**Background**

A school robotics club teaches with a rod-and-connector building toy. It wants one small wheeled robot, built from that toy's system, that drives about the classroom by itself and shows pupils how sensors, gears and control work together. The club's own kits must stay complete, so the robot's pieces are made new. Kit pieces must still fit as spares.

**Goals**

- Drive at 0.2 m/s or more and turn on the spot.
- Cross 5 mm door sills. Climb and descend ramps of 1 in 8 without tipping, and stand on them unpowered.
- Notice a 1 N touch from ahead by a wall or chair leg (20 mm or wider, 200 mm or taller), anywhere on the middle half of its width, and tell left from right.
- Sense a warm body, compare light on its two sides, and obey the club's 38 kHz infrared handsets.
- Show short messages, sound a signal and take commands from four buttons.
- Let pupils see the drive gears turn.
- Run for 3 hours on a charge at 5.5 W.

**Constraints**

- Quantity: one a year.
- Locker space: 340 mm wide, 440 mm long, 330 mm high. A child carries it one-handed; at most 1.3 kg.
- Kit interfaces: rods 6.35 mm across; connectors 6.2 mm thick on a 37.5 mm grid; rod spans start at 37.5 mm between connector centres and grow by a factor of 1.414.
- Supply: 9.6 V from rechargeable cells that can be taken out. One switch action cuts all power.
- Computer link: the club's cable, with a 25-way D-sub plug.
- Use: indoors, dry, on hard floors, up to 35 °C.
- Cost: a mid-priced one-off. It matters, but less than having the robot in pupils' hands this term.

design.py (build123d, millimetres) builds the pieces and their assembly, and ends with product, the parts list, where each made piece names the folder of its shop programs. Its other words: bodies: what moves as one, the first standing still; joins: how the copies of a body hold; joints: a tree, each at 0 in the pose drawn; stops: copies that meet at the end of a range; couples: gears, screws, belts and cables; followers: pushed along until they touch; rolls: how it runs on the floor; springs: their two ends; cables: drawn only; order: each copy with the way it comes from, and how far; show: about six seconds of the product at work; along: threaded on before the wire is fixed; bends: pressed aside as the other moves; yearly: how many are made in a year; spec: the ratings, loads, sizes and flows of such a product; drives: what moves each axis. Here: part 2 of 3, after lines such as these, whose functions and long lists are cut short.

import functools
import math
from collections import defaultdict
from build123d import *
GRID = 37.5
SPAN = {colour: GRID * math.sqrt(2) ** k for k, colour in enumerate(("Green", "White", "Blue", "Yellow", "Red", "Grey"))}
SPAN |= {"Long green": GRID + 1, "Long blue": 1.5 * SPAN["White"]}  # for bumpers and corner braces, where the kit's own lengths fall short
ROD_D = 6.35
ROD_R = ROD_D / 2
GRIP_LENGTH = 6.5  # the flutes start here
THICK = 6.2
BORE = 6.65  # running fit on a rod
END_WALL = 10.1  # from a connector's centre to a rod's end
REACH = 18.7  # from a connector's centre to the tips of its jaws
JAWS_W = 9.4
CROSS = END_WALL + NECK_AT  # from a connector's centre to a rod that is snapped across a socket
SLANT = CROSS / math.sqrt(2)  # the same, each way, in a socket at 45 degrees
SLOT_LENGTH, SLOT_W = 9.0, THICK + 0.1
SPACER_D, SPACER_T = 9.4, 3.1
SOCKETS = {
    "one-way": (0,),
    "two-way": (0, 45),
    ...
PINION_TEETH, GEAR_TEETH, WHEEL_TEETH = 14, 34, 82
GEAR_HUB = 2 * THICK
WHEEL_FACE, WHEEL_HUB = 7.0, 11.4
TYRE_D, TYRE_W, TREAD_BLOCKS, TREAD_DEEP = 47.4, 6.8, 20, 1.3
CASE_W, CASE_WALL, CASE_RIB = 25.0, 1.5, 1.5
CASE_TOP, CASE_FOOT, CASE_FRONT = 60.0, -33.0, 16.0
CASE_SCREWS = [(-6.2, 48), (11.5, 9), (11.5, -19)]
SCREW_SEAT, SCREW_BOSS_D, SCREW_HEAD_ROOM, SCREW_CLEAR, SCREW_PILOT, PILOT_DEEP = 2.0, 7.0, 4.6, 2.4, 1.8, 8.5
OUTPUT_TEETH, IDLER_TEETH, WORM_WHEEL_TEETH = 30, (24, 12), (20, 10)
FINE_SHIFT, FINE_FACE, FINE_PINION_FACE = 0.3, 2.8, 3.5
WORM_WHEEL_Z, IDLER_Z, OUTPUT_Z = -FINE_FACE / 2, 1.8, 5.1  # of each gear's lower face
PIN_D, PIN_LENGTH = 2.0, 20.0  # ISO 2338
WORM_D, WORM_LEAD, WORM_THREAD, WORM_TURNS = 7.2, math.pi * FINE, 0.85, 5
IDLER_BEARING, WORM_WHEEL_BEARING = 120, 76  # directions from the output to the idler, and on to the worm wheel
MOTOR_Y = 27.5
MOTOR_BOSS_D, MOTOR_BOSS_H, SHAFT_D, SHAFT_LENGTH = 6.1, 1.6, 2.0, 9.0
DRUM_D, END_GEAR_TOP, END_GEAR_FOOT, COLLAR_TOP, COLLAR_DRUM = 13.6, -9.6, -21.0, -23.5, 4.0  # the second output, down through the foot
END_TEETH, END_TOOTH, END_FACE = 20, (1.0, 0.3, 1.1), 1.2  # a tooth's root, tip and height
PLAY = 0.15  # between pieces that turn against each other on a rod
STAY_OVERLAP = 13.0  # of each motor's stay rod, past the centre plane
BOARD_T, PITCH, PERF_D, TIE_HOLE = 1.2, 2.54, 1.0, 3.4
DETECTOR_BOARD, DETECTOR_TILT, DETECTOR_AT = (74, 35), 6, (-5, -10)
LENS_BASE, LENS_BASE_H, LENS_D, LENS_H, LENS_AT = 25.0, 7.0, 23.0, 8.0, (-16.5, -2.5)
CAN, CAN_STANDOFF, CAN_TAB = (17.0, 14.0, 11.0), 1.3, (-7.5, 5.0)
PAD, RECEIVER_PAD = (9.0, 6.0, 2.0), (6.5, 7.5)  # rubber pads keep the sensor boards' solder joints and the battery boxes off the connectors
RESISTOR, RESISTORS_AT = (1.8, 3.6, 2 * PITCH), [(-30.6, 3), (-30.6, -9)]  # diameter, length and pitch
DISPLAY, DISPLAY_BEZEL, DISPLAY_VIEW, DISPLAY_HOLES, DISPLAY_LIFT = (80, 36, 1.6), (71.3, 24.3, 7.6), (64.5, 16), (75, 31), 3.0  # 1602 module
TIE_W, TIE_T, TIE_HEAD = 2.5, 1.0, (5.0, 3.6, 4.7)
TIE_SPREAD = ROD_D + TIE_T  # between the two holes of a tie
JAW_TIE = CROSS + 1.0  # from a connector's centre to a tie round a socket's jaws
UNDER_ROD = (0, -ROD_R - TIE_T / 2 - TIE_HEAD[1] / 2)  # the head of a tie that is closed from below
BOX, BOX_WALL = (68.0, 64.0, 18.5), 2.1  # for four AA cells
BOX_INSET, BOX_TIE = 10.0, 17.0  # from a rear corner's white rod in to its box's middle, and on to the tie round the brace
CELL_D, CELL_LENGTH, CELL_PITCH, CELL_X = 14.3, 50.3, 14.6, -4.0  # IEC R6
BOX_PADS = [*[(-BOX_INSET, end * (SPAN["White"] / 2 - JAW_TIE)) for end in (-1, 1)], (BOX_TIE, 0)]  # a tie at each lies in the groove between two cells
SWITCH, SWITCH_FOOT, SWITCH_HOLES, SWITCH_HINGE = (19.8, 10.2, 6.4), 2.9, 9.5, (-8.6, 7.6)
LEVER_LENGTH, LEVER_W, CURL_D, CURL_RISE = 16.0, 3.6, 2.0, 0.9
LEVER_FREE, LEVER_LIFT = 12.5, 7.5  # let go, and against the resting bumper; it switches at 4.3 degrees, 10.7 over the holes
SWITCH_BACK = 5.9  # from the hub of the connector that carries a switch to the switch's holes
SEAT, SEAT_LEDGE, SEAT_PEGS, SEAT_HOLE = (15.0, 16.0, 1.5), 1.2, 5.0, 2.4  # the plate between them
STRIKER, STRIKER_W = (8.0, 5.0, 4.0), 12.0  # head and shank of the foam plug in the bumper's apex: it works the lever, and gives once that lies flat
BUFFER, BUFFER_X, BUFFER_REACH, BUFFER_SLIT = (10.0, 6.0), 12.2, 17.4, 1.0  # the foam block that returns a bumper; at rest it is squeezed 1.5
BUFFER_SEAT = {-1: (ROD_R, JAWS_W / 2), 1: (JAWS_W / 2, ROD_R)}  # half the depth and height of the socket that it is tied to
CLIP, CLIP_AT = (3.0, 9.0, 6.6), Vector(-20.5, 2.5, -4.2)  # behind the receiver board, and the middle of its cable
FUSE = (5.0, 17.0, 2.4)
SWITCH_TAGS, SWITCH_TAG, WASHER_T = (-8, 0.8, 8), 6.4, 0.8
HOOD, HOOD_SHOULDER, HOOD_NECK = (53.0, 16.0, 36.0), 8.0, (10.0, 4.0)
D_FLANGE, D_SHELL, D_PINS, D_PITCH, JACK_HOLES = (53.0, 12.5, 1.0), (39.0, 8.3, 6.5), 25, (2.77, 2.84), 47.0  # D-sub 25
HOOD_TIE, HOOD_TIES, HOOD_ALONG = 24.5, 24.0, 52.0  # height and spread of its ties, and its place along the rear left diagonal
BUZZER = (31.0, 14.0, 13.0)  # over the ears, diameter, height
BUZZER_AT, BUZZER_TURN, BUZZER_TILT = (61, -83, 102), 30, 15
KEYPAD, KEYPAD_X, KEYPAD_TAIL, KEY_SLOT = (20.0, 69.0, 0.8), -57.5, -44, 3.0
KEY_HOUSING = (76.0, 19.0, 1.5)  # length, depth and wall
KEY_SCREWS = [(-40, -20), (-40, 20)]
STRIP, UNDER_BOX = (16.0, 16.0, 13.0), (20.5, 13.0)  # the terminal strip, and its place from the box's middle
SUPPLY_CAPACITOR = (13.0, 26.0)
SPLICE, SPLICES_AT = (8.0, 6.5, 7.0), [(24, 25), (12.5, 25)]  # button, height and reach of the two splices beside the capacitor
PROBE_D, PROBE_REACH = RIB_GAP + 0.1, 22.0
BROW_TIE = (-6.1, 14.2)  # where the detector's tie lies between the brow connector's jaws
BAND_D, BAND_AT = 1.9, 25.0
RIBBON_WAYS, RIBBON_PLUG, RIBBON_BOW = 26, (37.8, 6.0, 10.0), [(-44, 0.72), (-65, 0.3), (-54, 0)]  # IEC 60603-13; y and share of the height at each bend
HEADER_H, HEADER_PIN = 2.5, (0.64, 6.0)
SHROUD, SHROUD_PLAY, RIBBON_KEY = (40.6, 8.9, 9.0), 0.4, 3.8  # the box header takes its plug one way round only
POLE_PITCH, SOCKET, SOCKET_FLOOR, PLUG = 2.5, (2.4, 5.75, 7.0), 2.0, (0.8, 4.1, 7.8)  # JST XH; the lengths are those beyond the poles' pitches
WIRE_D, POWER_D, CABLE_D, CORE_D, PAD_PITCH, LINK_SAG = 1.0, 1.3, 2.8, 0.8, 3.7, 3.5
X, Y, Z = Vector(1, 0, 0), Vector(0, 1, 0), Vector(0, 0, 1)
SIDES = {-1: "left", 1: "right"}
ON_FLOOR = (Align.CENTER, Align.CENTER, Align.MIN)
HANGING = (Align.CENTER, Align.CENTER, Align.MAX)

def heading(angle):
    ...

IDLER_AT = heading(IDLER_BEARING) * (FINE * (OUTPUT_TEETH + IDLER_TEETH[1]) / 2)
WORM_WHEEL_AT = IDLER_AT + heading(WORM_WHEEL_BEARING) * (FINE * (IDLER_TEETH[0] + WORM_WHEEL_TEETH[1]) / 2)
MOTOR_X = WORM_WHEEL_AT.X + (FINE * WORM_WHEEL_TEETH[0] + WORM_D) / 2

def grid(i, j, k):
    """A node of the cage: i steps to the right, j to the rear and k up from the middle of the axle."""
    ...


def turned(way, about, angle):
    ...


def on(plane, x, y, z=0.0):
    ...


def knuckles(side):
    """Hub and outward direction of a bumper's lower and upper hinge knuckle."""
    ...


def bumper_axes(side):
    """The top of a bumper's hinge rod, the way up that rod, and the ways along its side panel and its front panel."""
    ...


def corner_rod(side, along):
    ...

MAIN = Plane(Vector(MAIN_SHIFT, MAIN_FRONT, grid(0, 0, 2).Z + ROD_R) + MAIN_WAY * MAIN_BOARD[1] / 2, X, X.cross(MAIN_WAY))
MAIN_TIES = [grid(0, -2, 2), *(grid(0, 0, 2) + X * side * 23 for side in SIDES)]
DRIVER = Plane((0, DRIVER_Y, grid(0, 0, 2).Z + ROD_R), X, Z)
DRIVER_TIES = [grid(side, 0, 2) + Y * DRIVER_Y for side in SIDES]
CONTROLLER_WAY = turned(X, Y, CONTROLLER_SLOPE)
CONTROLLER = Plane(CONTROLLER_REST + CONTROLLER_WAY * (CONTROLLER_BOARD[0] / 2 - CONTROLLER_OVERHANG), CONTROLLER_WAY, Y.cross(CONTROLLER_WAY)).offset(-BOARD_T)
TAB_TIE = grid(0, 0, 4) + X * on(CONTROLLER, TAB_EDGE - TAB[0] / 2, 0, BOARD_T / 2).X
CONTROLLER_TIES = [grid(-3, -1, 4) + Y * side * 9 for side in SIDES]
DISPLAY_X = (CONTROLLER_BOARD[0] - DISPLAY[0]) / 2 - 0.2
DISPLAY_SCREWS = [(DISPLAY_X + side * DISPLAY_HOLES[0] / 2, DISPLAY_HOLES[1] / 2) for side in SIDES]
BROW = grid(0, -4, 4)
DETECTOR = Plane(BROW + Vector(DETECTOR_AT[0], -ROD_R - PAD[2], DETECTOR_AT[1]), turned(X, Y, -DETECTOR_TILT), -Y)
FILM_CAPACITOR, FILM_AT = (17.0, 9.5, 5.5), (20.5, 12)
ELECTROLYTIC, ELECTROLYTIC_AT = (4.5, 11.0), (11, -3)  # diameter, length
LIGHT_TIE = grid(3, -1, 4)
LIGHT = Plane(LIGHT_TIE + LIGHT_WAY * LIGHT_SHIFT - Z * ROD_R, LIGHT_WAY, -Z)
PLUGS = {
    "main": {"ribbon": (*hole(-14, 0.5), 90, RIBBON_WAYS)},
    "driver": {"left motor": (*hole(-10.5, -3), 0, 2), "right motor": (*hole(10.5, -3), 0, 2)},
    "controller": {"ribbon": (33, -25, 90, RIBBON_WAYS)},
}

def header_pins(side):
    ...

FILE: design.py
def make_ribbon_header():
    with BuildPart() as header:
        Box(*SHROUD, align=ON_FLOOR)
        with Locations((0, 0, HEADER_H)):
            Box(*[size + SHROUD_PLAY for size in RIBBON_PLUG], align=ON_FLOOR, mode=Mode.SUBTRACT)
            with Locations((0, -SHROUD[1] / 2, 0)):
                Box(RIBBON_KEY + SHROUD_PLAY, *SHROUD[1:], align=ON_FLOOR, mode=Mode.SUBTRACT)  # keyway
        add(header_pins(HEADER_PIN[0]))
    return header.part


def make_ribbon_plug():
    with BuildPart() as plug:
        with Locations((0, 0, HEADER_H)):
            Box(*RIBBON_PLUG, align=ON_FLOOR)
            with Locations((0, -RIBBON_PLUG[1] / 2, 0)):
                Box(RIBBON_KEY, 2, 6, align=ON_FLOOR)  # key
        add(header_pins(HEADER_PIN[0] - 0.04), mode=Mode.SUBTRACT)
    return plug.part


def plug_body(poles, grip=0.0):
    """The part of a plug that its socket takes, with two keys toward +Y."""
    with BuildPart(mode=Mode.PRIVATE) as body:
        with Locations((0, 0, SOCKET_FLOOR)):
            Box(poles * POLE_PITCH + PLUG[0] + grip, PLUG[1] + grip, PLUG[2], align=ON_FLOOR)
            with Locations(*[(end * (poles - 1) * POLE_PITCH / 2, SOCKET[1] / 4, 0) for end in SIDES]):
                Box(1, SOCKET[1] / 2, PLUG[2], align=ON_FLOOR)
    return body.part


def make_socket(poles):
    with BuildPart() as socket:
        Box(poles * POLE_PITCH + SOCKET[0], *SOCKET[1:], align=ON_FLOOR)
        add(plug_body(poles), mode=Mode.SUBTRACT)
    return socket.part


def make_plug(poles):
    with BuildPart() as plug:
        add(plug_body(poles, 0.04))
        with Locations((0, 0, SOCKET_FLOOR + PLUG[2])):
            Box(poles * POLE_PITCH + SOCKET[0], PLUG[1], 0.8, align=HANGING)
    return plug.part


def make_detector():
    with BuildPart() as detector:
        with BuildSketch():
            RectangleRounded(LENS_BASE, LENS_BASE, 2.5)
            with GridLocations(LENS_BASE - 4.5, LENS_BASE - 4.5, 2, 2):
                Circle(0.9, mode=Mode.SUBTRACT)
        extrude(amount=LENS_BASE_H)
        radius = (LENS_D**2 / 4 + LENS_H**2) / (2 * LENS_H)
        with BuildSketch(Plane.XZ):
            with Locations((0, LENS_BASE_H + LENS_H - radius)):
                Circle(radius)
            with Locations((0, LENS_BASE_H)):
                Rectangle(LENS_D, LENS_D, align=Align.MIN, mode=Mode.INTERSECT)
        revolve(axis=Axis.Z)
    return detector.part


def make_film_capacitor():
    with BuildPart() as capacitor:
        Box(*FILM_CAPACITOR, align=ON_FLOOR)
        fillet(capacitor.edges().filter_by(Axis.Y), 0.6)
    return capacitor.part


def lying_capacitor(d, length):
    """It lies along Y on XY, with the can's bead near +Y."""
    with BuildPart() as capacitor:
        with Locations(Location((0, 0, d / 2), (-90, 0, 0))):
            Cylinder(d / 2, length)
            fillet(capacitor.edges().filter_by(GeomType.CIRCLE), d / 12)
            with Locations((0, 0, length * 0.35)):
                Torus(d * 0.53, d * 0.08, mode=Mode.SUBTRACT)
        Box(d * 0.6, length * 0.6, d / 4, align=ON_FLOOR)  # its bed
    return capacitor.part


def make_electrolytic():
    return lying_capacitor(*ELECTROLYTIC)


def make_supply_capacitor():
    return lying_capacitor(*SUPPLY_CAPACITOR)


def make_splice():
    """Both wires enter from +Y."""
    d, height, reach = SPLICE
    with BuildPart() as splice:
        Cylinder(d / 2 - 0.6, height, align=ON_FLOOR)
        fillet(splice.edges().group_by(Axis.Z)[-1], 0.6)
        with BuildSketch():
            Circle(d / 2)
            Rectangle(d - 2, reach, align=(Align.CENTER, Align.MIN))
        extrude(amount=height - 2)
    return splice.part


def make_resistor():
    """It lies along Y, its leads bent down to XY."""
    d, length, pitch = RESISTOR
    with BuildPart() as resistor:
        with Locations(Location((0, 0, d / 2 + 0.1), (90, 0, 0))):
            Cylinder(d / 2, length)
            fillet(resistor.edges().filter_by(GeomType.CIRCLE), d / 4)
            Cylinder(0.3, pitch + 0.6)
        with GridLocations(0, pitch, 1, 2):
            Cylinder(0.25, d / 2 + 0.1, align=ON_FLOOR)
    return resistor.part


def make_pad():
    with BuildPart() as pad:
        Box(*PAD, align=ON_FLOOR)
    return pad.part


def make_receiver():
    with BuildPart() as receiver:
        with Locations((0, 0, CAN_STANDOFF)):
            Box(*CAN, align=ON_FLOOR)
        fillet(receiver.edges().filter_by(Axis.X).group_by(Axis.Z)[-1], 0.6)
        with Locations((3.8 - CAN[0] / 2, 0.5, CAN_STANDOFF + CAN[2])):
            Cylinder(2.4, 4, align=HANGING, mode=Mode.SUBTRACT)
        with Locations((CAN[0] / 2 - 1, 0, 0)):
            Box(2, 3 * PITCH, CAN_STANDOFF, align=ON_FLOOR)  # pins
        with Locations(CAN_TAB):
            Box(2, 2, CAN_STANDOFF, align=ON_FLOOR)  # the can's tab
    return receiver.part


def make_lamp():
    """A 5 mm LED in its holder, whose rim lies on XY."""
    with BuildPart() as lamp:
        Cylinder(2.5, 5, align=ON_FLOOR)
        fillet(lamp.edges().group_by(Axis.Z)[-1], 2.3)
        Cylinder(4, 1.2, align=ON_FLOOR)
        Cylinder(BORE / 2, THICK, align=HANGING)
        with Locations((0, 0, -THICK)):
            Cone(BORE / 2 - 0.3, BORE / 2 + 0.35, 1, align=HANGING)  # barb
    return lamp.part


def make_light_probe():
    """A photoresistor on a sleeved stalk, which a socket's ribs pinch at XY, between two collars."""
    with BuildPart() as probe:
        with Locations((0, 0, PROBE_REACH)):
            Cylinder(3, 6, align=ON_FLOOR)
            fillet(probe.edges().filter_by(GeomType.CIRCLE), 1.5)
            Cylinder(PROBE_D / 2, PROBE_REACH + THICK, align=HANGING)
        with Locations(*[(0, 0, end * (ROD_R + 1)) for end in SIDES]):
            Cylinder(PROBE_D / 2 + 0.6, 2)
    return probe.part


def make_switch():
    """Midway between its holes; the lever lies toward +Y, the terminals toward -Y."""
    with BuildPart() as switch:
        with Locations((0, SWITCH[1] / 2 - SWITCH_FOOT, 0)):
            Box(*SWITCH)
        chamfer(switch.edges().filter_by(Axis.Z), 0.4)
        with GridLocations(SWITCH_HOLES, 0, 2, 1):
            Hole(2.35 / 2)
        with Locations(SWITCH_HINGE):
            Cylinder(0.65, LEVER_W + 0.2, mode=Mode.SUBTRACT)
        with Locations(*[(x, -SWITCH_FOOT - SWITCH_TAG / 2, 0) for x in SWITCH_TAGS]):
            Box(0.5, SWITCH_TAG, 3.2)
    return switch.part


def make_switch_lever():
    with BuildPart() as lever:
        with Locations(Location(SWITCH_HINGE, LEVER_LIFT)):
            Cylinder(0.6, LEVER_W)
            Box(LEVER_LENGTH, 0.3, LEVER_W, align=(Align.MIN, Align.CENTER, Align.CENTER))
            with Locations((LEVER_LENGTH, CURL_RISE / 2, 0)):
                Box(1.6, CURL_RISE, LEVER_W)
            with Locations((LEVER_LENGTH, CURL_RISE, 0)):
                Cylinder(CURL_D / 2, LEVER_W - 0.6)
    return lever.part


def make_striker():
    with BuildPart() as striker:
        with BuildSketch():
            SlotOverall(STRIKER_W, STRIKER[0], rotation=90)
        extrude(amount=STRIKER[1])
        Cylinder(BORE / 2 - 0.5, STRIKER[2], align=HANGING)
        with Locations(*[(0, 0, -STRIKER[2] * k / 4) for k in (1, 2, 3)]):  # ribs, drawn as squeezed
            Cylinder(BORE / 2 + 0.04, 0.6, align=HANGING)
    return striker.part


def make_foam_buffer(side):
    """A slit takes its tie; the left one is notched for the prong of the slotted connector."""
    with BuildPart() as buffer:
        Box(*BUFFER, BUFFER_REACH - BUFFER_SEAT[side][0], align=ON_FLOOR)
        with Locations((side * (JAW_TIE - BUFFER_X), 0, BUFFER_SLIT)):
            Box(TIE_W, BUFFER[1], TIE_T, align=ON_FLOOR, mode=Mode.SUBTRACT)
        if side < 0:
            with Locations((BUFFER_X, 0)):
                Box(2 * SLOT_LENGTH, BUFFER[1], JAWS_W / 2 - ROD_R, align=ON_FLOOR, mode=Mode.SUBTRACT)
    return buffer.part


def make_cable_clip():
    """Its foot lies on XY, its cable along X."""
    with BuildPart() as clip:
        Box(*CLIP[:2], 1.2, align=ON_FLOOR)
        Box(CLIP[0], CABLE_D + 2, CLIP[2], align=ON_FLOOR)
        with Locations((0, 0, -CLIP_AT.Z)):
            Cylinder(CABLE_D / 2, CLIP[0], rotation=(0, 90, 0), mode=Mode.SUBTRACT)
            Box(CLIP[0], CABLE_D * 0.7, CLIP[2], align=ON_FLOOR, mode=Mode.SUBTRACT)
    return clip.part


def make_battery_fuse():
    with BuildPart() as fuse:
        Box(*FUSE, align=ON_FLOOR)
        fillet(fuse.edges().filter_by(Axis.Y).group_by(Axis.Z)[-1], 1)
    return fuse.part


def make_buzzer():
    """Its flange lies on XY, with the ears along X and the sound hole in it."""
    span, d, height = BUZZER
    with BuildPart() as buzzer:
        with BuildSketch():
            ear = (span - ROD_D) / 2
            Polygon((ear, ROD_R - 0.2), (0, d / 2 + 1), (-ear, ROD_R - 0.2), (-ear, 0.2 - ROD_R), (0, -d / 2 - 1), (ear, 0.2 - ROD_R), align=None)
            Circle(d / 2 + 1.2)
            with GridLocations(2 * ear, 0, 2, 1):
                Circle(ROD_R)
                Circle(1.1, mode=Mode.SUBTRACT)
        extrude(amount=2)
        Cylinder(d / 2, height, align=ON_FLOOR)
        fillet(buzzer.edges().group_by(Axis.Z)[-1], 1)
        Hole(d / 4, 3)
    return buzzer.part


def make_serial_hood():
    """It stands on XY; two ties pass through its holes."""
    with BuildPart() as hood:
        Box(*HOOD, align=ON_FLOOR)
        chamfer(hood.edges().filter_by(Axis.Y).group_by(Axis.Z)[-1], HOOD_SHOULDER)
        fillet([edge for edge in hood.edges() if edge.center().Z > 1], 1.5)
        Cylinder(HOOD_NECK[0] / 2, HOOD[2] + HOOD_NECK[1], align=ON_FLOOR)
        with Locations(Location((0, 0, HOOD_TIE), (90, 0, 0))):
            with GridLocations(HOOD_TIES, TIE_SPREAD, 2, 2):
                Hole(TIE_HOLE / 2)
    return hood.part


def make_serial_socket():
    """Its flange lies under XY and faces down."""
    with BuildPart() as socket:
        with BuildSketch():
            RectangleRounded(*D_FLANGE[:2], 1)
            with GridLocations(JACK_HOLES, 0, 2, 1):
                Circle(1.55, mode=Mode.SUBTRACT)
        extrude(amount=-D_FLANGE[2])
        with BuildSketch() as shell:
            Trapezoid(*D_SHELL[:2], 80)
            fillet(shell.vertices(), 2)
        extrude(amount=-D_SHELL[2])
        with Locations(*[((k - D_PINS // 2) * D_PITCH[0] / 2, D_PITCH[1] / 2 * (-1) ** (k + 1), -D_SHELL[2]) for k in range(D_PINS)]):
            Hole(0.55, 4)
    return socket.part


def make_terminal_strip():
    with BuildPart() as strip:
        Box(STRIP[0], STRIP[1], STRIP[2] / 2, align=ON_FLOOR)
        with GridLocations(STRIP[0] / 2, STRIP[1] * 0.4, 2, 2):
            Cylinder(2.9, STRIP[2], align=ON_FLOOR)
            with Locations((0, 0, STRIP[2])):
                Cylinder(1.9, STRIP[2] / 3, align=HANGING, mode=Mode.SUBTRACT)
    return strip.part


def box_dovetail(play):
    """The battery box's lid runs from its -X end to the switch."""
    length, width, height = BOX
    with BuildPart(mode=Mode.PRIVATE) as dovetail:
        with BuildSketch(Plane((-length / 2, 0, height), Y, X)):
            Polygon((width / 2 - 1 - play, -1.8), (width / 2 - 2 - play, 0), (2 + play - width / 2, 0), (1 + play - width / 2, -1.8), align=None)
        extrude(amount=length - 11 - play)
    return dovetail.part


def lid_catch():
    """A ridge under the lid, which clicks into the box."""
    with BuildPart(mode=Mode.PRIVATE) as catch:
        with Locations(Location((1.5 - BOX[0] / 2, 0, BOX[2] - 1.4), (90, 0, 0))):
            Cylinder(0.8, BOX[1] / 6)
    return catch.part


def make_battery_box():
    length, width, height = BOX
    with BuildPart() as box:
        Box(*BOX, align=ON_FLOOR)
        fillet(box.edges().filter_by(Axis.Z), 1)
        with Locations((CELL_X, 0, BOX_WALL)):
            Box(CELL_LENGTH, 3 * CELL_PITCH + CELL_D, height, align=ON_FLOOR, mode=Mode.SUBTRACT)
        add([box_dovetail(0), lid_catch()], mode=Mode.SUBTRACT)
        with Locations((length / 2 - 6, 0, height)):
            Box(3.4, 4.8, 3.4)  # the main switch's knob
        spreads = [X * (JAWS_W + TIE_T)] * 2 + [Y * TIE_SPREAD]
        with Locations(*[Vector(at) + spread * end / 2 for at, spread in zip(BOX_PADS, spreads) for end in SIDES]):
            Hole(TIE_HOLE / 2, BOX_WALL)
    return box.part


def make_battery_lid():
    with BuildPart() as lid:
        add([box_dovetail(0.1), lid_catch()])
        with Locations((10 - BOX[0] / 2, 0, BOX[2])):
            with GridLocations(2, 0, 5, 1):
                Box(0.8, 0.4 * BOX[1], 1, mode=Mode.SUBTRACT)
    return lid.part


def make_cell():
    with BuildPart() as cell:
        Cylinder(CELL_D / 2, CELL_LENGTH - 1.2, align=ON_FLOOR)
        chamfer(cell.edges().filter_by(GeomType.CIRCLE), 0.4)
        Cylinder(2.55, CELL_LENGTH, align=ON_FLOOR)
    return cell.part


def cable_tie(corners, head_at, round_rod=False):
    """A tie drawn shut in XY round the given corners, and round a rod on Z."""
    with BuildPart() as tie:
        with BuildSketch(mode=Mode.PRIVATE) as bundle:
            Polygon(*corners, align=None)
            if round_rod:
                Circle(ROD_R)
        with BuildSketch():
            add(bundle.sketch)
            offset(amount=TIE_T)
            add(bundle.sketch, mode=Mode.SUBTRACT)
        extrude(amount=TIE_W / 2, both=True)
        with Locations(head_at):
            Box(*TIE_HEAD)
    return tie.part


def rod_tie(height, head_at=None):
    """Round a rod, through two holes and over a face that lies height above the rod's axis."""
    return cable_tie([(ROD_R, 0), (ROD_R, height), (-ROD_R, height), (-ROD_R, 0)], head_at or (0, height + TIE_T / 2 + TIE_HEAD[1] / 2), round_rod=True)


def make_short_tie():
    return rod_tie(ROD_R + BOARD_T)


def make_main_front_tie():
    return rod_tie(BOARD_T - MAIN.to_local_coords(MAIN_TIES[0]).Z)


def make_main_rear_tie():
    return rod_tie(BOARD_T - MAIN.to_local_coords(MAIN_TIES[1]).Z)


def make_controller_tie():
    return rod_tie(CONTROLLER.to_local_coords(CONTROLLER_TIES[0]).Z)


def make_tab_tie():
    return rod_tie(CONTROLLER.to_local_coords(TAB_TIE - X * TIE_W / 2).Z / CONTROLLER_WAY.X)


def make_hood_tie():
    return rod_tie(ROD_R + HOOD[1])


def make_box_corner_tie():
    """Round a socket's jaws and through the floor of the box on them."""
    x, top = JAWS_W / 2, ROD_R + PAD[2] + BOX_WALL
    return cable_tie([(x, -ROD_R), (x, top), (-x, top), (-x, -ROD_R)], UNDER_ROD)


def make_box_brace_tie():
    return rod_tie(ROD_R + PAD[2] + BOX_WALL, UNDER_ROD)


def make_receiver_tie():
    """Round a socket's jaws and through the board on them."""
    x, top = JAWS_W / 2, ROD_R + PAD[2] + BOARD_T
    return cable_tie([(x, -ROD_R), (x, top), (-x, top), (-x, -ROD_R)], (-x - TIE_T / 2 - TIE_HEAD[0] / 2, 0))


def make_buffer_tie(side):
    """Round a socket's jaws and through the foam on their side; +X is to the rear."""
    rear, top = BUFFER_SEAT[side]
    front = -rear - BUFFER_SLIT
    return cable_tie([(rear, -top), (rear, top), (front, top), (front, -top)], (ROD_R + TIE_HEAD[0] / 2, ROD_R + TIE_HEAD[1] / 2))


def make_detector_tie():
    """Round the board and between the jaws of the connector behind it; +X is to the rear, from the connector's centre."""
    tilt = math.radians(DETECTOR_TILT)
    middle = DETECTOR_AT[1] + (BROW_TIE[0] - DETECTOR_AT[0]) * math.tan(tilt)
    half = DETECTOR_BOARD[1] / 2 / math.cos(tilt) + TIE_W / 2 * math.tan(tilt)
    front, crotch = -ROD_R - PAD[2] - BOARD_T, BROW_TIE[1]
    corners = [(THICK / 2, -crotch), (THICK / 2, crotch), (-THICK / 2, crotch), (front, middle + half), (front, middle - half), (front + BOARD_T, middle - half)]
    return cable_tie(corners, (front - TIE_T / 2 - TIE_HEAD[0] / 2, middle - half + TIE_HEAD[1] / 2 + 1))


def make_rubber_band():
    """One loop round the tops of both grey rods; one strand is hooked under the detector, the other over it. The origin is the brow connector's centre."""
    wrap = ROD_R + BAND_D / 2
    turns = {}
    for side in SIDES:
        up, centre = bumper_axes(side)[1], corner_rod(side, BAND_AT) - BROW
        out = centre - (on(DETECTOR, *LENS_AT, LENS_BASE_H - 2) - BROW)
        out = (out - up * out.dot(up)).normalized()
        turns[side] = [centre + turned(out, up, side * angle) * wrap / math.cos(math.pi / 8) for angle in (-90, -45, 0, 45, 90)]
    hooks = [on(DETECTOR, LENS_AT[0] + x, LENS_AT[1] - (LENS_BASE + BAND_D) / 2 - drop, LENS_BASE_H - 2) - BROW for x, drop in ((LENS_BASE / 2 + 6, 2.2), (1 - LENS_BASE / 2, 0.1))]
    over = on(DETECTOR, LENS_AT[0] + LENS_BASE / 2 - 1, LENS_AT[1] + (LENS_BASE + BAND_D) / 2 + PLAY, LENS_BASE_H - 2) - BROW
    under = on(DETECTOR, FILM_AT[0] - FILM_CAPACITOR[0] / 2, FILM_AT[1] - (FILM_CAPACITOR[1] + BAND_D) / 2 - PLAY, LENS_BASE_H - 2) - BROW
    points = [*turns[1], *hooks, *turns[-1][::-1], over, under]
    with BuildPart() as band:
        for start, end in zip(points, points[1:] + points[:1]):
            with Locations(Plane((start + end) / 2, z_dir=end - start)):
                Box(BAND_D * 0.8, BAND_D * 0.8, (end - start).length + BAND_D / 4)
    return band.part


# ======== Building: each helper notes a copy's place, its joins and its step ========
COLOURS = {"Green": "#0f9a74", "White": "#f1eee6", "Blue": "#171d4f", "Yellow": "#f2c511", "Red": "#d5221f", "Grey": "#9aa1a0", "Purple": "#6339ad",
           "Orange": "#f2700f", "Light grey": "#cfd0cb", "Light blue": "#27b0e6", "Mid blue": "#1d3474", "Tan": "#c9a483", "Beige": "#d6c09a", "Royal blue": "#2038b0"}
CONNECTORS = {  # piece: shape, colour
    "End connector": ("one-way", "Grey"),
    "Swivel end connector": ("one-way", "Light blue"),
    "Two-way connector": ("two-way", "Light grey"),
    "Straight connector": ("straight", "Orange"),
    "Red connector": ("three-way", "Red"),
    "Green connector": ("four-way", "Green"),
    "Yellow connector": ("five-way", "Yellow"),
    "White connector": ("eight-way", "White"),
    "Orange connector": ("five-way", "Orange"),
    "Purple slotted connector": ("four-way", "Purple"),
    "Blue slotted connector": ("seven-way", "Mid blue"),
}
END, SWIVEL_END, TWO_WAY, STRAIGHT, RED, GREEN, YELLOW, WHITE, ORANGE, PURPLE, BLUE = CONNECTORS
SNAP_TRAVEL = 10

places = defaultdict(list)  # piece: the place of each copy
frames = {}  # copy: its plane
bodies = defaultdict(list, cage=[])
sockets = {}  # (centre, direction): the connector there, and the ways in which a rod can leave it
exits = defaultdict(dict)  # unit: {mate: the ways in which the unit can leave that mate}
unit_of, pairs, waiting = {}, {}, []
soldered = {}  # board: its sockets
open_side = {}  # unit: the side from which it is free to come in, where that isn't the outside
way_round = {}  # unit: the move that takes it on out of the cage, once it has left its sockets
joins, order, joints, couples, followers, stops, drives, cables, buffers = ([] for _ in range(9))


def key(*vectors):
    return tuple(round(value + 0.003, 1) for vector in vectors for value in vector)


def put(piece, origin, x_dir, z_dir, body="cage"):
    plane = Plane(origin, x_dir, z_dir)
    places[piece].append(plane.location)
    copy = f"{piece}-{len(places[piece])}"
    frames[copy], unit_of[copy] = plane, copy
    bodies[body].append(copy)
    waiting.append(copy)
    return copy


def fit(copy, way=None, travel=SNAP_TRAVEL, steps=order, **how):
    """The step in which a copy, or a group, comes in from way."""
    if copy in waiting:
        waiting.remove(copy)
    steps.append({"put": [copy], **(how or {"from": tuple(way.normalized()), "travel": travel})})
    return copy


def group(name, steps=order):
    steps.append({"group": name, "steps": []})
    return steps[-1]["steps"]


def mate(rod_copy, holder, ways, snap=True):
    exits[rod_copy][unit_of[holder]] = ways
    exits[unit_of[holder]][rod_copy] = [-way for way in ways]
    if snap:
        joins.append([rod_copy, holder, "snap"])
    return holder


def connector(piece, centre, first, fan, body="cage"):
    """Its first socket points along first, and the others follow toward fan."""
    first, normal = first.normalized(), first.cross(fan).normalized()
    copy = put(piece, centre, first, normal, body)
    for angle in SOCKETS[CONNECTORS[piece][0]]:
        way = turned(first, normal, angle)
        sockets[key(centre, way)] = copy, [normal, -normal, way]
    return copy


def node(centre, axis, piece, fan, other_piece, other_fan):
    """Two slotted connectors, slid together along axis; the first has its end socket toward axis."""
    one, other = connector(piece, centre, axis, fan), connector(other_piece, centre, -axis, other_fan)
    for copy, way, partner, across in ((one, axis, other_piece, other_fan), (other, -axis, piece, fan)):
        sockets[key(centre, way)] = copy, [-across, way] if partner == PURPLE else [way]
    name = f"@node {len(pairs) + 1}"
    pairs[name] = []
    fit(one, axis, steps=pairs[name])
    fit(other, -axis, GRID, pairs[name])
    unit_of[one] = unit_of[other] = name
    waiting.append(name)
    joins.append([other, one, "snap"])
    return one


def rod(start, end, fin=None, body="cage"):
    """The rod that spans two nodes, snapped into whatever socket faces it at either."""
    colour = min(SPAN, key=lambda size: abs(SPAN[size] - (end - start).length))
    way = (end - start).normalized()
    held = [sockets[at] for at in (key(start, way), key(end, -way)) if at in sockets]
    copy = put(f"{colour} rod", (start + end) / 2, way, fin or frames[held[0][0]].z_dir, body)
    for holder, ways in held:
        mate(copy, holder, ways)
    return copy


def rods(*nodes, body="cage"):
    return [rod(start, end, body=body) for start, end in zip(nodes, nodes[1:])]


def shaft(colour, tip, way, fin, body="cage"):
    """A rod placed by its tip."""
    return rod(tip - way * END_WALL, tip + way * (SPAN[colour] - END_WALL), fin, body)


def across(rod_copy, *holders):
    """The rod is snapped crosswise into a socket of each holder."""
    for holder in holders:
        offset, normal = frames[rod_copy].origin - frames[holder].origin, frames[rod_copy].x_dir
        mate(rod_copy, holder, [(offset - normal * offset.dot(normal)).normalized()])


def clip_on(piece, rod_copy, at, jaws, face, body="cage"):
    """A drive clip or end connector across a rod: its jaws point along jaws, a clip's peg along face."""
    copy = put(piece, at - jaws * CROSS, jaws, face, body)
    across(rod_copy, copy)
    return copy


def snap_together(into=order):
    """Steps for all that waits: taken apart from the last piece back, each piece leaves by a way that all its sockets allow."""
    steps, gone = [], set()

    def in_one_piece(without):
        left = set(waiting) - {without}
        edge = [unit for unit in left if any(other not in gone and other not in waiting for other in exits[unit])] or list(left)[:1]
        while edge:
            left -= set(edge)
            edge = {other for unit in edge for other in exits[unit] if other in left}
        return not left

    while waiting:
        for unit in reversed(waiting):
            allowed = [ways for other, ways in exits[unit].items() if other not in gone] or [[Z]]
            free = [way for way in allowed[0] if all(any(way.dot(other) > 0.99 for other in ways) for ways in allowed)]
            if free and in_one_piece(unit):
                break
        else:
            raise ValueError(f"these lock each other: {waiting}")
        outward = frames[pairs[unit][0]["put"][0] if unit in pairs else unit].origin - grid(0, 0, 1)
        way = max(free[:2], key=open_side.get(unit, outward).dot)
        aside = [{"group": unit[1:], "steps": pairs[unit]}] if unit in pairs else []
        fit(unit, way, steps=aside, **({"path": [tuple(way * (REACH + THICK)), way_round[unit]]} if unit in way_round else {}))
        steps = aside + steps
        gone.add(unit)
    into.extend(steps)


def corner(side, end, level, closed=True):
    """A cut corner of the octagon: two green connectors, the green rod to the side rail and the white rod that closes it."""
    nodes = grid(3 * side, 2 * end, level), grid(3 * side, 3 * end, level), grid(2 * side, 4 * end, level)
    greens = connector(GREEN, nodes[1], -Y * end, -X * side), connector(GREEN, nodes[2], -X * side, -Y * end)
    rods(*nodes[:2 + closed])
    return greens


def spacers(count, start, way, body, steps, comes_from=None, **how):
    for k in range(count):
        fit(put("Spacer", start + way * SPACER_T * (k + 0.5), Y, way, body), comes_from or way, SPAN["Grey"], steps, **how)
    return start + way * SPACER_T * count


def tie_on(piece, origin, up, along, *held, body="cage"):
    tie = fit(put(piece, origin, up.cross(along), along, body), in_place="tied")
    joins.extend([tie, copy, "tie"] for copy in held)


def connections(name, board, steps, ribbon_piece, piece):
    """A piece at each place where a cable reaches the board."""
    plane = frames[board]
    for x, y, turn, poles in PLUGS[name].values():
        kind, along = (f"{poles}-pole {piece}", turned(plane.x_dir, plane.z_dir, turn)) if poles < RIBBON_WAYS else (ribbon_piece, plane.x_dir)
        yield fit(put(kind, on(plane, x, y, BOARD_T), along, plane.z_dir), plane.z_dir, steps=steps)


def solder_up(name, piece, plane, steps):
    """A board gets its sockets before it goes into the cage."""
    board = fit(put(piece, plane.origin, plane.x_dir, plane.z_dir), plane.z_dir, steps=steps)
    soldered[board] = list(connections(name, board, steps, "Ribbon header", "socket"))
    joins.extend([socket, board, "solder"] for socket in soldered[board])
    return board


def plug_in(name, board, steps=order):
    """Each plug is held by a friction lock or by its sprung contacts, and pulls out by hand"""
    joins.extend([plug, socket, "press"] for plug, socket in zip(connections(name, board, steps, "Ribbon plug", "plug"), soldered[board]))


# ---- Drives ----
def meshed(turn, teeth, bearing, other_teeth):
    """The turn of a gear that lies in direction bearing from one that stands at turn."""
    return bearing + 180 + (180 - (turn - bearing) * teeth) / other_teeth


STAGES = [-GEAR_TEETH / PINION_TEETH, -OUTPUT_TEETH / IDLER_TEETH[1], -IDLER_TEETH[0] / WORM_WHEEL_TEETH[1], WORM_WHEEL_TEETH[0]]
RATIO, EFFICIENCY = abs(math.prod(STAGES)), 0.35  # greased
MOTOR_RATED, MOTOR_STALL, MOTOR_RPM = 0.0007, 0.0036, 10000  # N m, and the speed at the rated torque
IDLER_TURN = meshed(0, OUTPUT_TEETH, IDLER_BEARING, IDLER_TEETH[1])
WORM_WHEEL_TURN = meshed(IDLER_TURN, IDLER_TEETH[0], WORM_WHEEL_BEARING, WORM_WHEEL_TEETH[1])
WORM_TOP = MOTOR_Y - MOTOR_BOSS_H - 0.4
WORM_TURN = 360 * (WORM_TOP - WORM_WHEEL_AT.Y) / WORM_LEAD - WORM_WHEEL_TURN * WORM_WHEEL_TEETH[0]
units, axle_bearing = {}, {}
yokes = [fit(connector(YELLOW, grid(0, 0, 1) + Vector(side * THICK / 2, 0, -2 * SLANT), Y, Z), X * side) for side in SIDES]  # they join the two motors' stay rods

for side, name in reversed(SIDES.items()):  # the motor stands ahead of the axle on the left, behind it on the right
    out, axle_at, motor_at = X * side, grid(side, 0, 0), grid(side, side, 0)
    wheel_body, rod_body, idler_body, worm_wheel_body, rotor_body = (f"{name} {part}" for part in ("wheel", "motor rod", "idler", "worm wheel", "rotor"))
    unit = units[side] = Plane(motor_at + out * (THICK / 2 + 2 * SPACER_T + PLAY + CASE_W / 2), -Y * side, -out)

    steps = group(f"{name} drive")
    housing = fit(put("Motor housing", unit.origin, unit.x_dir, unit.z_dir), out, steps=steps)
    for at in (IDLER_AT, WORM_WHEEL_AT):
        fit(put("Gear pin", on(unit, at.X, at.Y, -PIN_LENGTH / 2), Y, -out), -out, 30, steps)
    worm_wheel, idler = (
        fit(put(piece, on(unit, at.X, at.Y, level + FINE_FACE), turned(unit.x_dir, -out, turn), -out, body), -out, 30, steps)
        for piece, at, level, turn, body in (("Worm wheel", WORM_WHEEL_AT, WORM_WHEEL_Z, WORM_WHEEL_TURN, worm_wheel_body), ("Idler gear", IDLER_AT, IDLER_Z, IDLER_TURN, idler_body)))
    output = fit(put("Output gear", on(unit, 0, 0, OUTPUT_Z), unit.x_dir, -out, rod_body), -out, 30, steps)
    wormed = group(f"{name} motor", steps)
    motor = fit(put("Motor", on(unit, MOTOR_X, MOTOR_Y), out, -Z), Z, steps=wormed)
    rotor = fit(put("Motor shaft", on(unit, MOTOR_X, MOTOR_Y), out, -Z, rotor_body), Z, steps=[])
    wormed[0]["put"].append(rotor)
    worm = fit(put("Worm", on(unit, MOTOR_X, WORM_TOP), turned(unit.x_dir, -Z, -WORM_TURN), -Z, rotor_body), -Z, steps=wormed)
    joins.append([worm, rotor, "press"])
    fit(f"@{name} motor", -out, 30, steps)
    drums, end_body = group(f"{name} end output", steps), f"{name} end gear"
    end_gear = fit(put("End gear", on(unit, 0, END_GEAR_TOP), -out, Z, end_body), Z, steps=drums)
    joins.append([fit(put("Collar", on(unit, 0, COLLAR_TOP), -out, Z, end_body), -Z, steps=drums), end_gear, "glue"])
    fit(f"@{name} end output", -out, 30, steps)
    fit(put("Strain relief", on(unit, MOTOR_X, CASE_TOP), out, Z), -out, 30, steps)
    # The worm, all enclosed teeth and their journals get PTFE grease for plastics before the cover goes on; the output's keys stay dry
    fit(put("Motor cover", unit.origin, unit.x_dir, unit.z_dir), -out, 30, steps)
    for x, y in CASE_SCREWS:
        fit(put("Housing screw", on(unit, x, y, SCREW_SEAT), Y, -out), -out, 30, steps)
    # A stay rod through the upper lugs takes the motor's reaction.
    stay = fit(shaft("Yellow", grid(0, 0, 1) + Vector(-side * STAY_OVERLAP, side * SLANT, -SLANT), out, Z), -out, 40, steps)
    for step in (THICK + PLAY, 0):
        across(stay, fit(connector(YELLOW, grid(side, 0, 1) + out * step, -Z, Y * side), Z - Y * side, steps=steps))
    across(stay, *yokes)

    # Motor rod, from the middle out: bearing, spacers, motor unit, spacers, pinion, drive clip, spacers, bearing.
    pinion_at = unit.origin + out * (CASE_W / 2 + PLAY + 3 * SPACER_T + THICK)
    threaded = group(f"{name} motor rod", steps)
    motor_rod = fit(shaft("Red", motor_at + out * (2 * GRID + THICK), -out, Y + Z, rod_body), out, steps=threaded)
    fit(clip_on("Drive clip", motor_rod, pinion_at + out * (GEAR_HUB - THICK / 2), -Z, -out, rod_body), Z, steps=threaded)
    pinion = fit(put("Pinion", pinion_at, Z, out, rod_body), -out, SPAN["Red"], threaded)
    spacers(3, pinion_at - out * THICK, -out, rod_body, threaded)
    fit(f"@{name} motor rod", out, SPAN["Yellow"], steps)
    joins.append([motor_rod, output, "snap"])
    spacers(3, pinion_at + out * GEAR_HUB, out, rod_body, steps)
    spacers(2, unit.origin - out * (CASE_W + PLAY) / 2, -out, rod_body, steps)
    for rail, way in ((side, -out), (3 * side, out)):
        fit(connector(WHITE, grid(rail, side, 0), Y, Z), way, SPAN["Blue"], steps)

    # Half-axle: end connector, spacers, bearing, gear between two clips, spacers, bearing, spacer, drive clip, wheel, end connector.
    tip = axle_at - out * (THICK / 2 + PLAY + 2 * SPACER_T + REACH - END_WALL)
    gear_at = pinion_at - Y * side * GRID - out * THICK / 2
    threaded = group(f"{name} axle", steps)
    axle = fit(shaft("Red", tip, out, Y + Z, wheel_body), out, steps=threaded)
    fit(clip_on("Drive clip", axle, gear_at + out * GEAR_HUB, Y, -out, wheel_body), -Y, steps=threaded)
    gear = fit(put("Axle gear", gear_at, Y, out, wheel_body), -out, SPAN["Yellow"], threaded)
    fit(clip_on("Drive clip", axle, gear_at - out * THICK, Y, -out, wheel_body), -Y, steps=threaded)
    spacers(3, gear_at + out * (GEAR_HUB + THICK / 2), out, wheel_body, threaded)
    for rail, way in ((3 * side, out), (side, -out)):
        axle_bearing[side] = fit(connector(WHITE, grid(rail, 0, 0), Y, Z), way, SPAN["White"], threaded)
    at = spacers(1, grid(3 * side, 0, 0) + out * (THICK / 2 + PLAY), out, wheel_body, threaded)
    fit(clip_on("Drive clip", axle, at + out * THICK / 2, -Z, out, wheel_body), Z, steps=threaded)
    fit(put("Wheel", at + out * (THICK + WHEEL_HUB / 2), -Z, out, wheel_body), out, 30, threaded)
    fit(clip_on(END, axle, at + out * (1.5 * THICK + WHEEL_HUB), Y, out, wheel_body), -Y, steps=threaded)
    fit(f"@{name} axle", -Y * side, GRID, steps)
    fit(rod(grid(3 * side, 0, 0), grid(3 * side, side, 0)), -out, steps=steps)
    for other in (motor_at, grid(side, 0, 1)):
        fit(rod(axle_at, other), -out, steps=steps)
    fit(f"@{name} drive", Y * side + Z, GRID)
    spacers(2, axle_at - out * (THICK / 2 + PLAY), -out, wheel_body, order, path=[(-side * 16, 0, 0), (0, 0, -GRID)])
    mate(axle, fit(put(END, tip - out * END_WALL, out, Y + Z, wheel_body), -Y - Z), [Y + Z])
    if side > 0:  # a rod under the axle ties the two inner bearings together
        keel = fit(rod(*[grid(2 * end, 0, 0) + Vector(0, SLANT, -SLANT) for end in SIDES], Z), Y - Z, 8)
    across(keel, axle_bearing[side])

    train = [(wheel_body, axle_at, None, gear), (rod_body, motor_at, pinion, output), (idler_body, frames[idler].origin, idler, idler),
             (worm_wheel_body, frames[worm_wheel].origin, worm_wheel, worm_wheel), (rotor_body, frames[rotor].origin, worm, None)]
    for body, at, _, _ in train:
        joints.append({"name": body, "type": "hinge", "on": "cage", "moves": body, "at": tuple(at), "axis": tuple(Z * side if body == rotor_body else X)})
    for (body, _, _, driving), (follower, _, driven, _), ratio in zip(train, train[1:], STAGES):
        couples.append({"follows": follower, "drive": body, "ratio": ratio, "between": [driven, driving]})
    joints.append({"name": end_body, "type": "hinge", "on": "cage", "moves": end_body, "at": tuple(frames[end_gear].origin), "axis": tuple(Z * side)})
    couples.append({"follows": end_body, "drive": rod_body, "ratio": -OUTPUT_TEETH / END_TEETH, "between": [end_gear, output]})
    drives.append({"joint": wheel_body, "by": [motor, rotor], "rated": round(MOTOR_RATED * RATIO * EFFICIENCY, 2),
                   "peak": round(MOTOR_STALL * RATIO * EFFICIENCY, 2), "speed": round(6 * MOTOR_RPM / RATIO)})

# ---- Lowest level ----
connector(YELLOW, grid(0, -2, 0), X, -Y)
node(grid(0, -4, 0), X, PURPLE, Y, PURPLE, Z)
chin = sockets[key(grid(0, -4, 0), Z)][0]
rod(grid(0, -2, 0), grid(0, -4, 0))
for side in SIDES:
    node(grid(side, -2, 0), Y, BLUE, X, PURPLE, Z)
    node(grid(side, 2, 0), X, PURPLE, -Y, PURPLE, Z)
    for end in SIDES:
        node(grid(3 * side, 2 * end, 0), Y * side, PURPLE, -X * side, PURPLE, Z)
    for rail in (3 * side, side):
        rod(grid(rail, -2 * side, 0), grid(rail, 0, 0))
        open_side[rod(grid(rail, side, 0), grid(rail, 2 * side, 0))] = -X * side
    rods(grid(0, -2, 0), grid(side, -2, 0), grid(3 * side, -2, 0))
    rod(grid(side, 2, 0), grid(3 * side, 2, 0))
    for end in SIDES:
        corner(side, end, 0)
    rod(grid(2 * side, -4, 0), grid(0, -4, 0))
    connector(RED, grid(side, 4, 0), X * side, Z)
    rod(grid(2 * side, 4, 0), grid(side, 4, 0))
rod(grid(-1, 2, 0), grid(1, 2, 0))
snap_together()

# ---- Four trusses: posts, diagonals and the rails of the middle level ----
middle = defaultdict(dict)
for side in SIDES:
    for end in SIDES:
        middle["inner node", end][side] = node(grid(side, 2 * end, 2), -Y * end, BLUE, X, PURPLE, -Z)
        node(grid(3 * side, 2 * end, 2), Y * end, PURPLE if end > 0 else BLUE, -X * side, BLUE, Z)
    connector(YELLOW, grid(side, 0, 2), Y, Z)
    connector(WHITE, grid(3 * side, 0, 2), Y, Z)
    rod(grid(3 * side, 0, 0), grid(3 * side, 0, 2))
    for rail in (side, 3 * side):
        for end in SIDES:
            diagonal = rods(grid(rail, 2 * end, 0), grid(rail, 2 * end, 2), grid(rail, 0, 0))[1]
            open_side[diagonal] = -X * side
        if rail == side:
            way_round[diagonal] = (0, SPAN["Blue"], SPAN["Blue"])
        rods(grid(rail, -2, 2), grid(rail, 0, 2), grid(rail, 2, 2))
snap_together()

# ---- Middle level ----
node(grid(0, -4, 2), X, PURPLE, Y, BLUE, Z)
rod(grid(0, -4, 0), grid(0, -4, 2))
connector(YELLOW, grid(0, 2, 2), X, Z)
tail_seat = connector(WHITE, grid(0, 4, 2), X, Y)
for side in SIDES:
    for end in SIDES:
        rod(grid(side, 2 * end, 2), grid(3 * side, 2 * end, 2))
        middle["corner", end][side] = corner(side, end, 2, closed=False)
    rod(grid(0, 2, 2), grid(side, 2, 2))
    rod(grid(2 * side, -4, 2), grid(0, -4, 2))
    connector(YELLOW, grid(side, 4, 2), X, -Y)
    middle["rear rail"][side] = rod(grid(side, 2, 2), grid(side, 4, 2), Z)
    rods(grid(2 * side, 4, 2), grid(side, 4, 2), grid(0, 4, 2))
front_beam = rod(grid(-1, -2, 2), grid(1, -2, 2))
snap_together()

# Each corner is braced from an inner node, by an end connector on the corner's white rod.
for side in SIDES:
    for end in SIDES:
        at, name = grid(2.5 * side, 3.5 * end, 2), f"{SIDES[side]} {'rear' if end > 0 else 'front'} brace"
        way, along, steps = Vector(side, end).normalized(), Vector(side, -end).normalized(), group(name)
        fit(connector(END, at, -way, Z), Z, steps=steps)
        middle["brace", end][side] = fit(rod(grid(side, 2 * end, 2), at, Z), along, steps=steps)
        fit(rod(grid(3 * side, 3 * end, 2), grid(2 * side, 4 * end, 2)), along, GRID, steps)
        fit(f"@{name}", Z)

# Five diagonals run from nodes to the hubs over the axle; there each ends in a clip on the cross rod
for i, j, hub in ((-3, -2, -1), (3, -2, 1), (-1, 2, -3), (1, 2, 3), (1, -2, -1)):
    way = X * math.copysign(1, i - hub)
    diagonal = middle["diagonal"][hub] = fit(rod(grid(i, j, 2), grid(hub, 0, 2), Z), Z)
    mate(diagonal, fit(put("Angled clip", grid(hub, 0, 2), way, way.cross(Y * j)), Z), [-Z])

# The shelf in front, on which the main board rests.
shelf = grid(0, -2, 2) - Y * SPAN["White"]
steps = group("shelf strut")
strut = fit(rod(grid(0, -4, 2), grid(0, -2, 2), X + Z), Z, steps=steps)
fit(connector(STRAIGHT, shelf, X, Z), -Y, 20, steps)
fit(clip_on("Drive clip", strut, shelf + Y * (THICK + PLAY), -X, Y), X, steps=steps)
fit("@shelf strut", Z)
for side in SIDES:
    elbow = connector(RED, shelf + X * side * GRID, Y, -X * side)
    fit(rod(shelf, shelf + X * side * GRID), Y)
    fit(rod(shelf + X * side * GRID, grid(side, -2, 2)), -Y)
    fit(elbow, Z)

# Rods that are threaded through hubs: the cross over the axle, the spine and the rear posts.
cross_rods = [fit(rod(grid(0, 0, 2), grid(4 * side, 0, 2), Z), X * side, SPAN["Red"]) for side in SIDES]
spine = fit(rod(grid(0, 0, 2), grid(0, 0, 2) + Y * SPAN["Yellow"], Z), -Y, 30)
centre = fit(connector(WHITE, grid(0, 0, 2), X, Y), Z)
joins.extend([copy, centre, "snap"] for copy in (*cross_rods, spine))
for side in SIDES:
    fit(rod(grid(side, 4, 0), grid(side, 4, 4)), Z, SPAN["Blue"])
    fit(connector(RED, grid(side, 4, 3), -Y, -X * side), Z, GRID)

# ---- Tail castor ----
FORK_Z = TYRE_D / 2 + GRID / math.sqrt(2)
swivel_at = Vector(0, 4 * GRID, FORK_Z)
tail_at = Vector(0, swivel_at.Y + SLANT + GRID / math.sqrt(2), TYRE_D / 2)
CROWN = [(YELLOW, Y), (YELLOW, Y), (YELLOW, -Y), (ORANGE, -Y)]  # from below, each with the side that its sockets face
TAIL_POST = [(ORANGE, Y), (ORANGE, Y), (ORANGE, -Y), (ORANGE, Y), (YELLOW, -Y), (ORANGE, Y), (ORANGE, -Y)]
steps = group("tail post")
fit(connector(SWIVEL_END, swivel_at, Z, Y, "fork"), X, steps=steps)
king_pin = fit(rod(swivel_at, swivel_at + Z * SPAN["Grey"], body="fork"), X, steps=steps)
crown = [fit(connector(piece, swivel_at + Z * (REACH + THICK * (k + 0.5)), X, fan, "fork"), Z, SPAN["Grey"], steps) for k, (piece, fan) in enumerate(CROWN)]
post_foot = grid(0, 4, 2) - Z * THICK * (len(TAIL_POST) + 0.5)
post = [fit(connector(piece, post_foot + Z * THICK * (k + 0.5), X, fan), Z, SPAN["Grey"], steps) for k, (piece, fan) in enumerate(TAIL_POST)]
fit("@tail post", -Z, SPAN["Red"])
fit(clip_on("Drive clip", king_pin, grid(0, 4, 2) + Z * (THICK + PLAY), heading(45), Z, "fork"), -heading(45))
# A second seat, one level up, ties the king pin and the post to the rear deck, so that the tail can't fold
upper_seat = fit(connector(YELLOW, grid(0, 4, 3), X, -Y), Z, SPAN["Yellow"])
for side in SIDES:
    fit(rod(grid(side, 4, 3), grid(0, 4, 3)), Z)
    across(fit(shaft("Red", post_foot + Vector(side * SLANT, -SLANT, 2 * PLAY), Z, X), X * side - Y), *post[2::2], tail_seat, upper_seat)
cranks = []
for side in SIDES:
    crank_at = swivel_at + Vector(side * SLANT, SLANT)
    cranks.append(connector(GREEN, crank_at, Z, Y, "fork"))
    blade = connector(TWO_WAY, tail_at + X * side * SLANT, Z - Y, Y, "fork")
    across(fit(rod(crank_at, crank_at + Z * SPAN["White"], body="fork"), X * side + Y), *crown[:2])
    for copy in (cranks[-1], rod(crank_at, tail_at + X * side * SLANT, body="fork"), blade):
        fit(copy, X * side)
brace_at = swivel_at + Y * (SLANT + CROSS)
across(fit(rod(brace_at - X * GRID, brace_at + X * GRID, Y + Z, "fork"), Y), *cranks)
steps = group("tail wheel")
joins.append([fit(put("Tail hub", tail_at, Y, X, "tail wheel"), X, steps=steps), fit(put("Tyre", tail_at, Y, X, "tail wheel"), X, steps=steps), "press"])
fit("@tail wheel", Y - Z, 40)
for side in SIDES:
    spacers(1, tail_at + X * side * (SLANT - THICK / 2), -X * side, "fork", order, Y - Z)
tail_axle = fit(rod(tail_at - X * GRID, tail_at + X * GRID, Y, "fork"), X, SPAN["Blue"])
for side in SIDES:
    spacers(2, tail_at + X * side * (SLANT + THICK / 2 + PLAY), X * side, "fork", order)
    mate(tail_axle, fit(put("Drive clip", tail_at + X * side * GRID, -X * side, Y * side, "fork"), Y * side), [Y])
joints.append({"name": "tail swivel", "type": "hinge", "on": "cage", "moves": "fork", "at": tuple(post_foot), "axis": [0, 0, 1]})
joints.append({"name": "tail wheel", "type": "hinge", "on": "fork", "moves": "tail wheel", "at": tuple(tail_at), "axis": [1, 0, 0]})

# ---- Electrics on the middle level ----
hood_way = heading(45)
hood_at = grid(-3, 0, 2) + hood_way * HOOD_ALONG
hood_foot = hood_at + Z.cross(hood_way) * (ROD_R + HOOD[1] / 2) - Z * HOOD_TIE
serial = fit(put("Serial hood", hood_foot, hood_way, Z), Z, 60)
order[-1]["put"].append(fit(put("Serial socket", hood_foot, hood_way, Z), Z, steps=[]))
for end in SIDES:
    tie_on("Hood tie", hood_at + hood_way * end * HOOD_TIES / 2, Z.cross(hood_way), hood_way, serial, middle["diagonal"][-3])
main_board = solder_up("main", "Main board", MAIN, group("main board"))
fit("@main board", Z, 80)
for piece, at, carrier in zip(("Main front tie", "Main rear tie", "Main rear tie"), MAIN_TIES, (front_beam, *cross_rods)):
    tie_on(piece, at, MAIN.z_dir, X, main_board, carrier)
driver_board = solder_up("driver", "Motor driver board", DRIVER, group("driver board"))
fit("@driver board", Z, 120)
plug_in("main", main_board)
plug_in("driver", driver_board)
boxes, switches = {}, {}
for side, name in SIDES.items():
    tie_on("Short tie", DRIVER_TIES[side > 0], Z, Y, driver_board, middle["rear rail"][side])

    # A battery box lies on each rear corner, with the supply's wiring taped under it; its lid slides off outward.
    inward = Vector(-side, -1).normalized()
    box = boxes[side] = Plane(grid(2.5 * side, 3.5, 2) + inward * BOX_INSET + Z * (ROD_R + PAD[2]), inward, Z)
    steps = group(f"{name} battery")
    case = fit(put("Battery box", box.origin, inward, Z), Z, steps=steps)
    taped = [put("Pad", on(box, *at), inward, -Z) for at in BOX_PADS]
    taped.append(put("Terminal strip" if side > 0 else "Supply capacitor", on(box, UNDER_BOX[0], side * UNDER_BOX[1]), Vector(-side, 1), -Z))
    if side > 0:
        taped.append(fuse := put("Battery fuse", on(box, UNDER_BOX[0], -UNDER_BOX[1]), box.y_dir, -Z))
    else:
        taped += (splices := [put("Splice", on(box, x, -y), X, -Z) for x, y in SPLICES_AT])
    joins.extend([fit(copy, -Z, steps=steps), case, "glue"] for copy in taped)  # foam tape
    fit(f"@{name} battery", Z, 80)
    for piece, at, along, carrier in zip(("Box corner tie", "Box corner tie", "Box brace tie"), BOX_PADS, (box.y_dir, box.y_dir, inward),
                                         (*middle["corner", 1][side][::-side], middle["brace", 1][side])):
        tie_on(piece, on(box, *at, -ROD_R - PAD[2]), Z, along, case, carrier)
    for row, way in zip((-1.5, -0.5, 0.5, 1.5), (1, -1, 1, -1)):
        fit(put("Cell", on(box, CELL_X - way * CELL_LENGTH / 2, row * CELL_PITCH, BOX_WALL + CELL_D / 2), Z, inward * way), Z, 30)
    joins.append([fit(put("Battery lid", box.origin, inward, Z), -inward, BOX[0]), case, "snap"])

    # The bumper's switch is screwed to its seat through two windows of the green connector behind the bumper's apex
    seat_at = grid(2 * side, -4, 2) - Z * THICK / 2
    fit(put("Switch seat", seat_at, X, Z), -Z)
    switch = switches[side] = Plane(seat_at + Vector(0, SWITCH_BACK, -SEAT[2] - SWITCH[2] / 2), -X * side, Z * side)
    fit(put("Bumper switch", switch.origin, switch.x_dir, switch.z_dir), -Z, 20)
    order[-1]["put"].append(fit(put("Switch lever", switch.origin, switch.x_dir, switch.z_dir, f"{name} lever"), Z, steps=[]))
    for at in (seat_at + Vector(end * SWITCH_HOLES / 2, SWITCH_BACK) for end in SIDES):
        fit(put("Washer", at + Z * THICK, X, Z), Z)
        fit(put("Switch screw", at + Z * (THICK + WASHER_T), X, Z), Z, 22)
        fit(put("Nut", at - Z * (SEAT[2] + SWITCH[2]), X, -Z), -Z)

buzzer = fit(put("Buzzer", Vector(BUZZER_AT), *[turned(way, -Y, BUZZER_TILT) for way in (heading(BUZZER_TURN), Z)]), -Y, 100)  # it hangs by its two leads

# ---- Side posts, each with an arm that holds the brace of a bumper's upper knuckle ----
arms = {}
for side in SIDES:
    node(grid(3 * side, 0, 4), -Z, PURPLE, -Y, PURPLE, -X * side)
    out = knuckles(side)[1][1]
    first, reach, jaws = (turned(out, Z, -side * angle) for angle in (45, 90, 135))
    arm_at = grid(3 * side, 0, 3) - jaws * CROSS
    across(rod(grid(3 * side, 0, 2), grid(3 * side, 0, 4), out), connector(YELLOW, arm_at, first, jaws))
    arms[side] = rod(arm_at, arm_at + reach * SPAN["White"])
    open_side[arms[side]] = Z
snap_together()

# ---- Rear deck rail, top level and handle ----
brow = connector(WHITE, BROW, X, Z)
rod(grid(0, -4, 2), BROW)
top = defaultdict(dict)
for side in SIDES:
    top["deck"][side] = connector(YELLOW, grid(side, 2, 3), X, Y)
    connector(YELLOW, grid(3 * side, 2, 3), -Z, -X * side)
    rods(grid(side, 4, 3), grid(side, 2, 3), grid(3 * side, 2, 3), grid(3 * side, 2, 2))
    connector(WHITE, grid(3 * side, -2, 3), Z, knuckles(side)[1][1])  # turned in the post, toward the bumper's upper knuckle
    open_side[rod(grid(3 * side, -2, 3), grid(3 * side, -2, 3) - knuckles(side)[1][1] * SPAN["Blue"])] = -X * side  # its brace
    node(grid(3 * side, -2, 4), -Y, PURPLE, -X * side, BLUE, Z)
    rods(grid(3 * side, -2, 2), grid(3 * side, -2, 3), grid(3 * side, -2, 4))
    top["rail"][side] = rod(grid(3 * side, -2, 4), grid(3 * side, 0, 4), Z)
    corner(side, -1, 4)
    rod(grid(2 * side, -4, 4), BROW, Y)
    connector(YELLOW, grid(side, 0, 4), X, Z)
    top["beam"][side] = rod(grid(side, 0, 4), grid(3 * side, 0, 4))
    connector(GREEN, grid(side, 0, 6), -X * side, -Z)
    rod(grid(3 * side, 0, 4), grid(side, 0, 6))
for j, k in ((2, 3), (0, 4), (0, 6)):
    rod(grid(-1, j, k), grid(1, j, k))
snap_together()
for side in SIDES:
    upright = shaft("Yellow", grid(side, 2, 3) + Vector(-side * SLANT, SLANT, THICK / 2 + GRIP_LENGTH + PLAY), -Z, X)  # it stays the rear deck
    across(fit(upright, Y - X * side), middle["inner node", 1][side], top["deck"][side])
    arm, out = frames[arms[side]], knuckles(side)[1][1]
    eye = connector(RED, on(arm, SPAN["White"] / 2, 0), -arm.x_dir, -Z)  # it stands on edge, so that the brace passes through its hub
    mate(arms[side], fit(eye, -out, 20), [out])

# ---- Controller, display and sensors ----
steps = group("controller")
controller = solder_up("controller", "Controller board", CONTROLLER, steps)
face = -CONTROLLER.z_dir
for x, y in DISPLAY_SCREWS:
    fit(put("Display spacer", on(CONTROLLER, x, y), Y, face), face, steps=steps)
joins.append([fit(put("Display", on(CONTROLLER, DISPLAY_X, 0), CONTROLLER.x_dir, face), face, steps=steps), controller, "solder"])
for x, y in DISPLAY_SCREWS:
    fit(put("Display screw", on(CONTROLLER, x, y, -DISPLAY_LIFT - DISPLAY[2]), Y, face), face, 20, steps)
    fit(put("Nut", on(CONTROLLER, x, y, BOARD_T), Y, -face), -face, steps=steps)
key_housing = fit(put("Keypad housing", CONTROLLER.origin, CONTROLLER.x_dir, face), -CONTROLLER.x_dir, 25, steps)
for x, y in KEY_SCREWS:
    fit(put("Washer", on(CONTROLLER, x, y, -KEY_HOUSING[2]), Y, face), face, steps=steps)
    fit(put("Display screw", on(CONTROLLER, x, y, -KEY_HOUSING[2] - WASHER_T), Y, face), face, 20, steps)
    fit(put("Nut", on(CONTROLLER, x, y, BOARD_T), Y, -face), -face, steps=steps)
keypad = fit(put("Keypad", on(CONTROLLER, KEYPAD_X, 0, -KEY_HOUSING[2]), CONTROLLER.x_dir, face), face, steps=steps)
joins.extend([[keypad, key_housing, "glue"], [keypad, controller, "solder"]])
plug_in("controller", controller, steps)
fit("@controller", path=[(0, 0, 25), (0, -15, 0), (0, 0, 100)])
for at in CONTROLLER_TIES:
    tie_on("Controller tie", at, face, Y, controller, top["rail"][-1])
tie_on("Tab tie", TAB_TIE, Z, X, controller, top["beam"][-1])

light_board = fit(put("Light sensor board", LIGHT.origin, LIGHT.x_dir, LIGHT.z_dir), path=[(0, 0, -10), (60, 0, 0)])
tie_on("Short tie", LIGHT_TIE, -Z, Y, light_board, top["rail"][1])
for side in SIDES:
    mast_at = grid(3 * side, -2, 5)
    mast = connector(YELLOW, mast_at, -Z, -X * side)
    fit(rod(grid(3 * side, -2, 4), mast_at), Z)
    fit(mast, -Y)
    joins.append([fit(put("Lamp", mast_at - Y * THICK / 2, X, -Y), -Y), mast, "snap"])
    mouth = Vector(-side, 0, 1).normalized()
    joins.append([fit(put("Light probe", mast_at + mouth * (END_WALL + PROBE_D / 2), X, -Y), mouth), mast, "press"])

steps = group("detector")
detector_board = fit(put("Detector board", DETECTOR.origin, DETECTOR.x_dir, -Y), -Y, steps=steps)
for piece, at in (*[("Resistor", at) for at in RESISTORS_AT], ("Infrared detector", LENS_AT), ("Film capacitor", FILM_AT), ("Electrolytic capacitor", ELECTROLYTIC_AT)):
    joins.append([fit(put(piece, on(DETECTOR, *at, BOARD_T), DETECTOR.x_dir, -Y), -Y, steps=steps), detector_board, "solder"])
for way in (-X, X, -Z):
    joins.append([fit(put("Pad", BROW + way * (REACH - PAD[1] / 2) - Y * ROD_R, X, -Y), Y, steps=steps), detector_board, "glue"])
fit("@detector", -Y, 30)
tie_on("Detector tie", BROW + X * BROW_TIE[0], Z, X, detector_board, brow)

# ---- Bumpers ----
apexes = {}
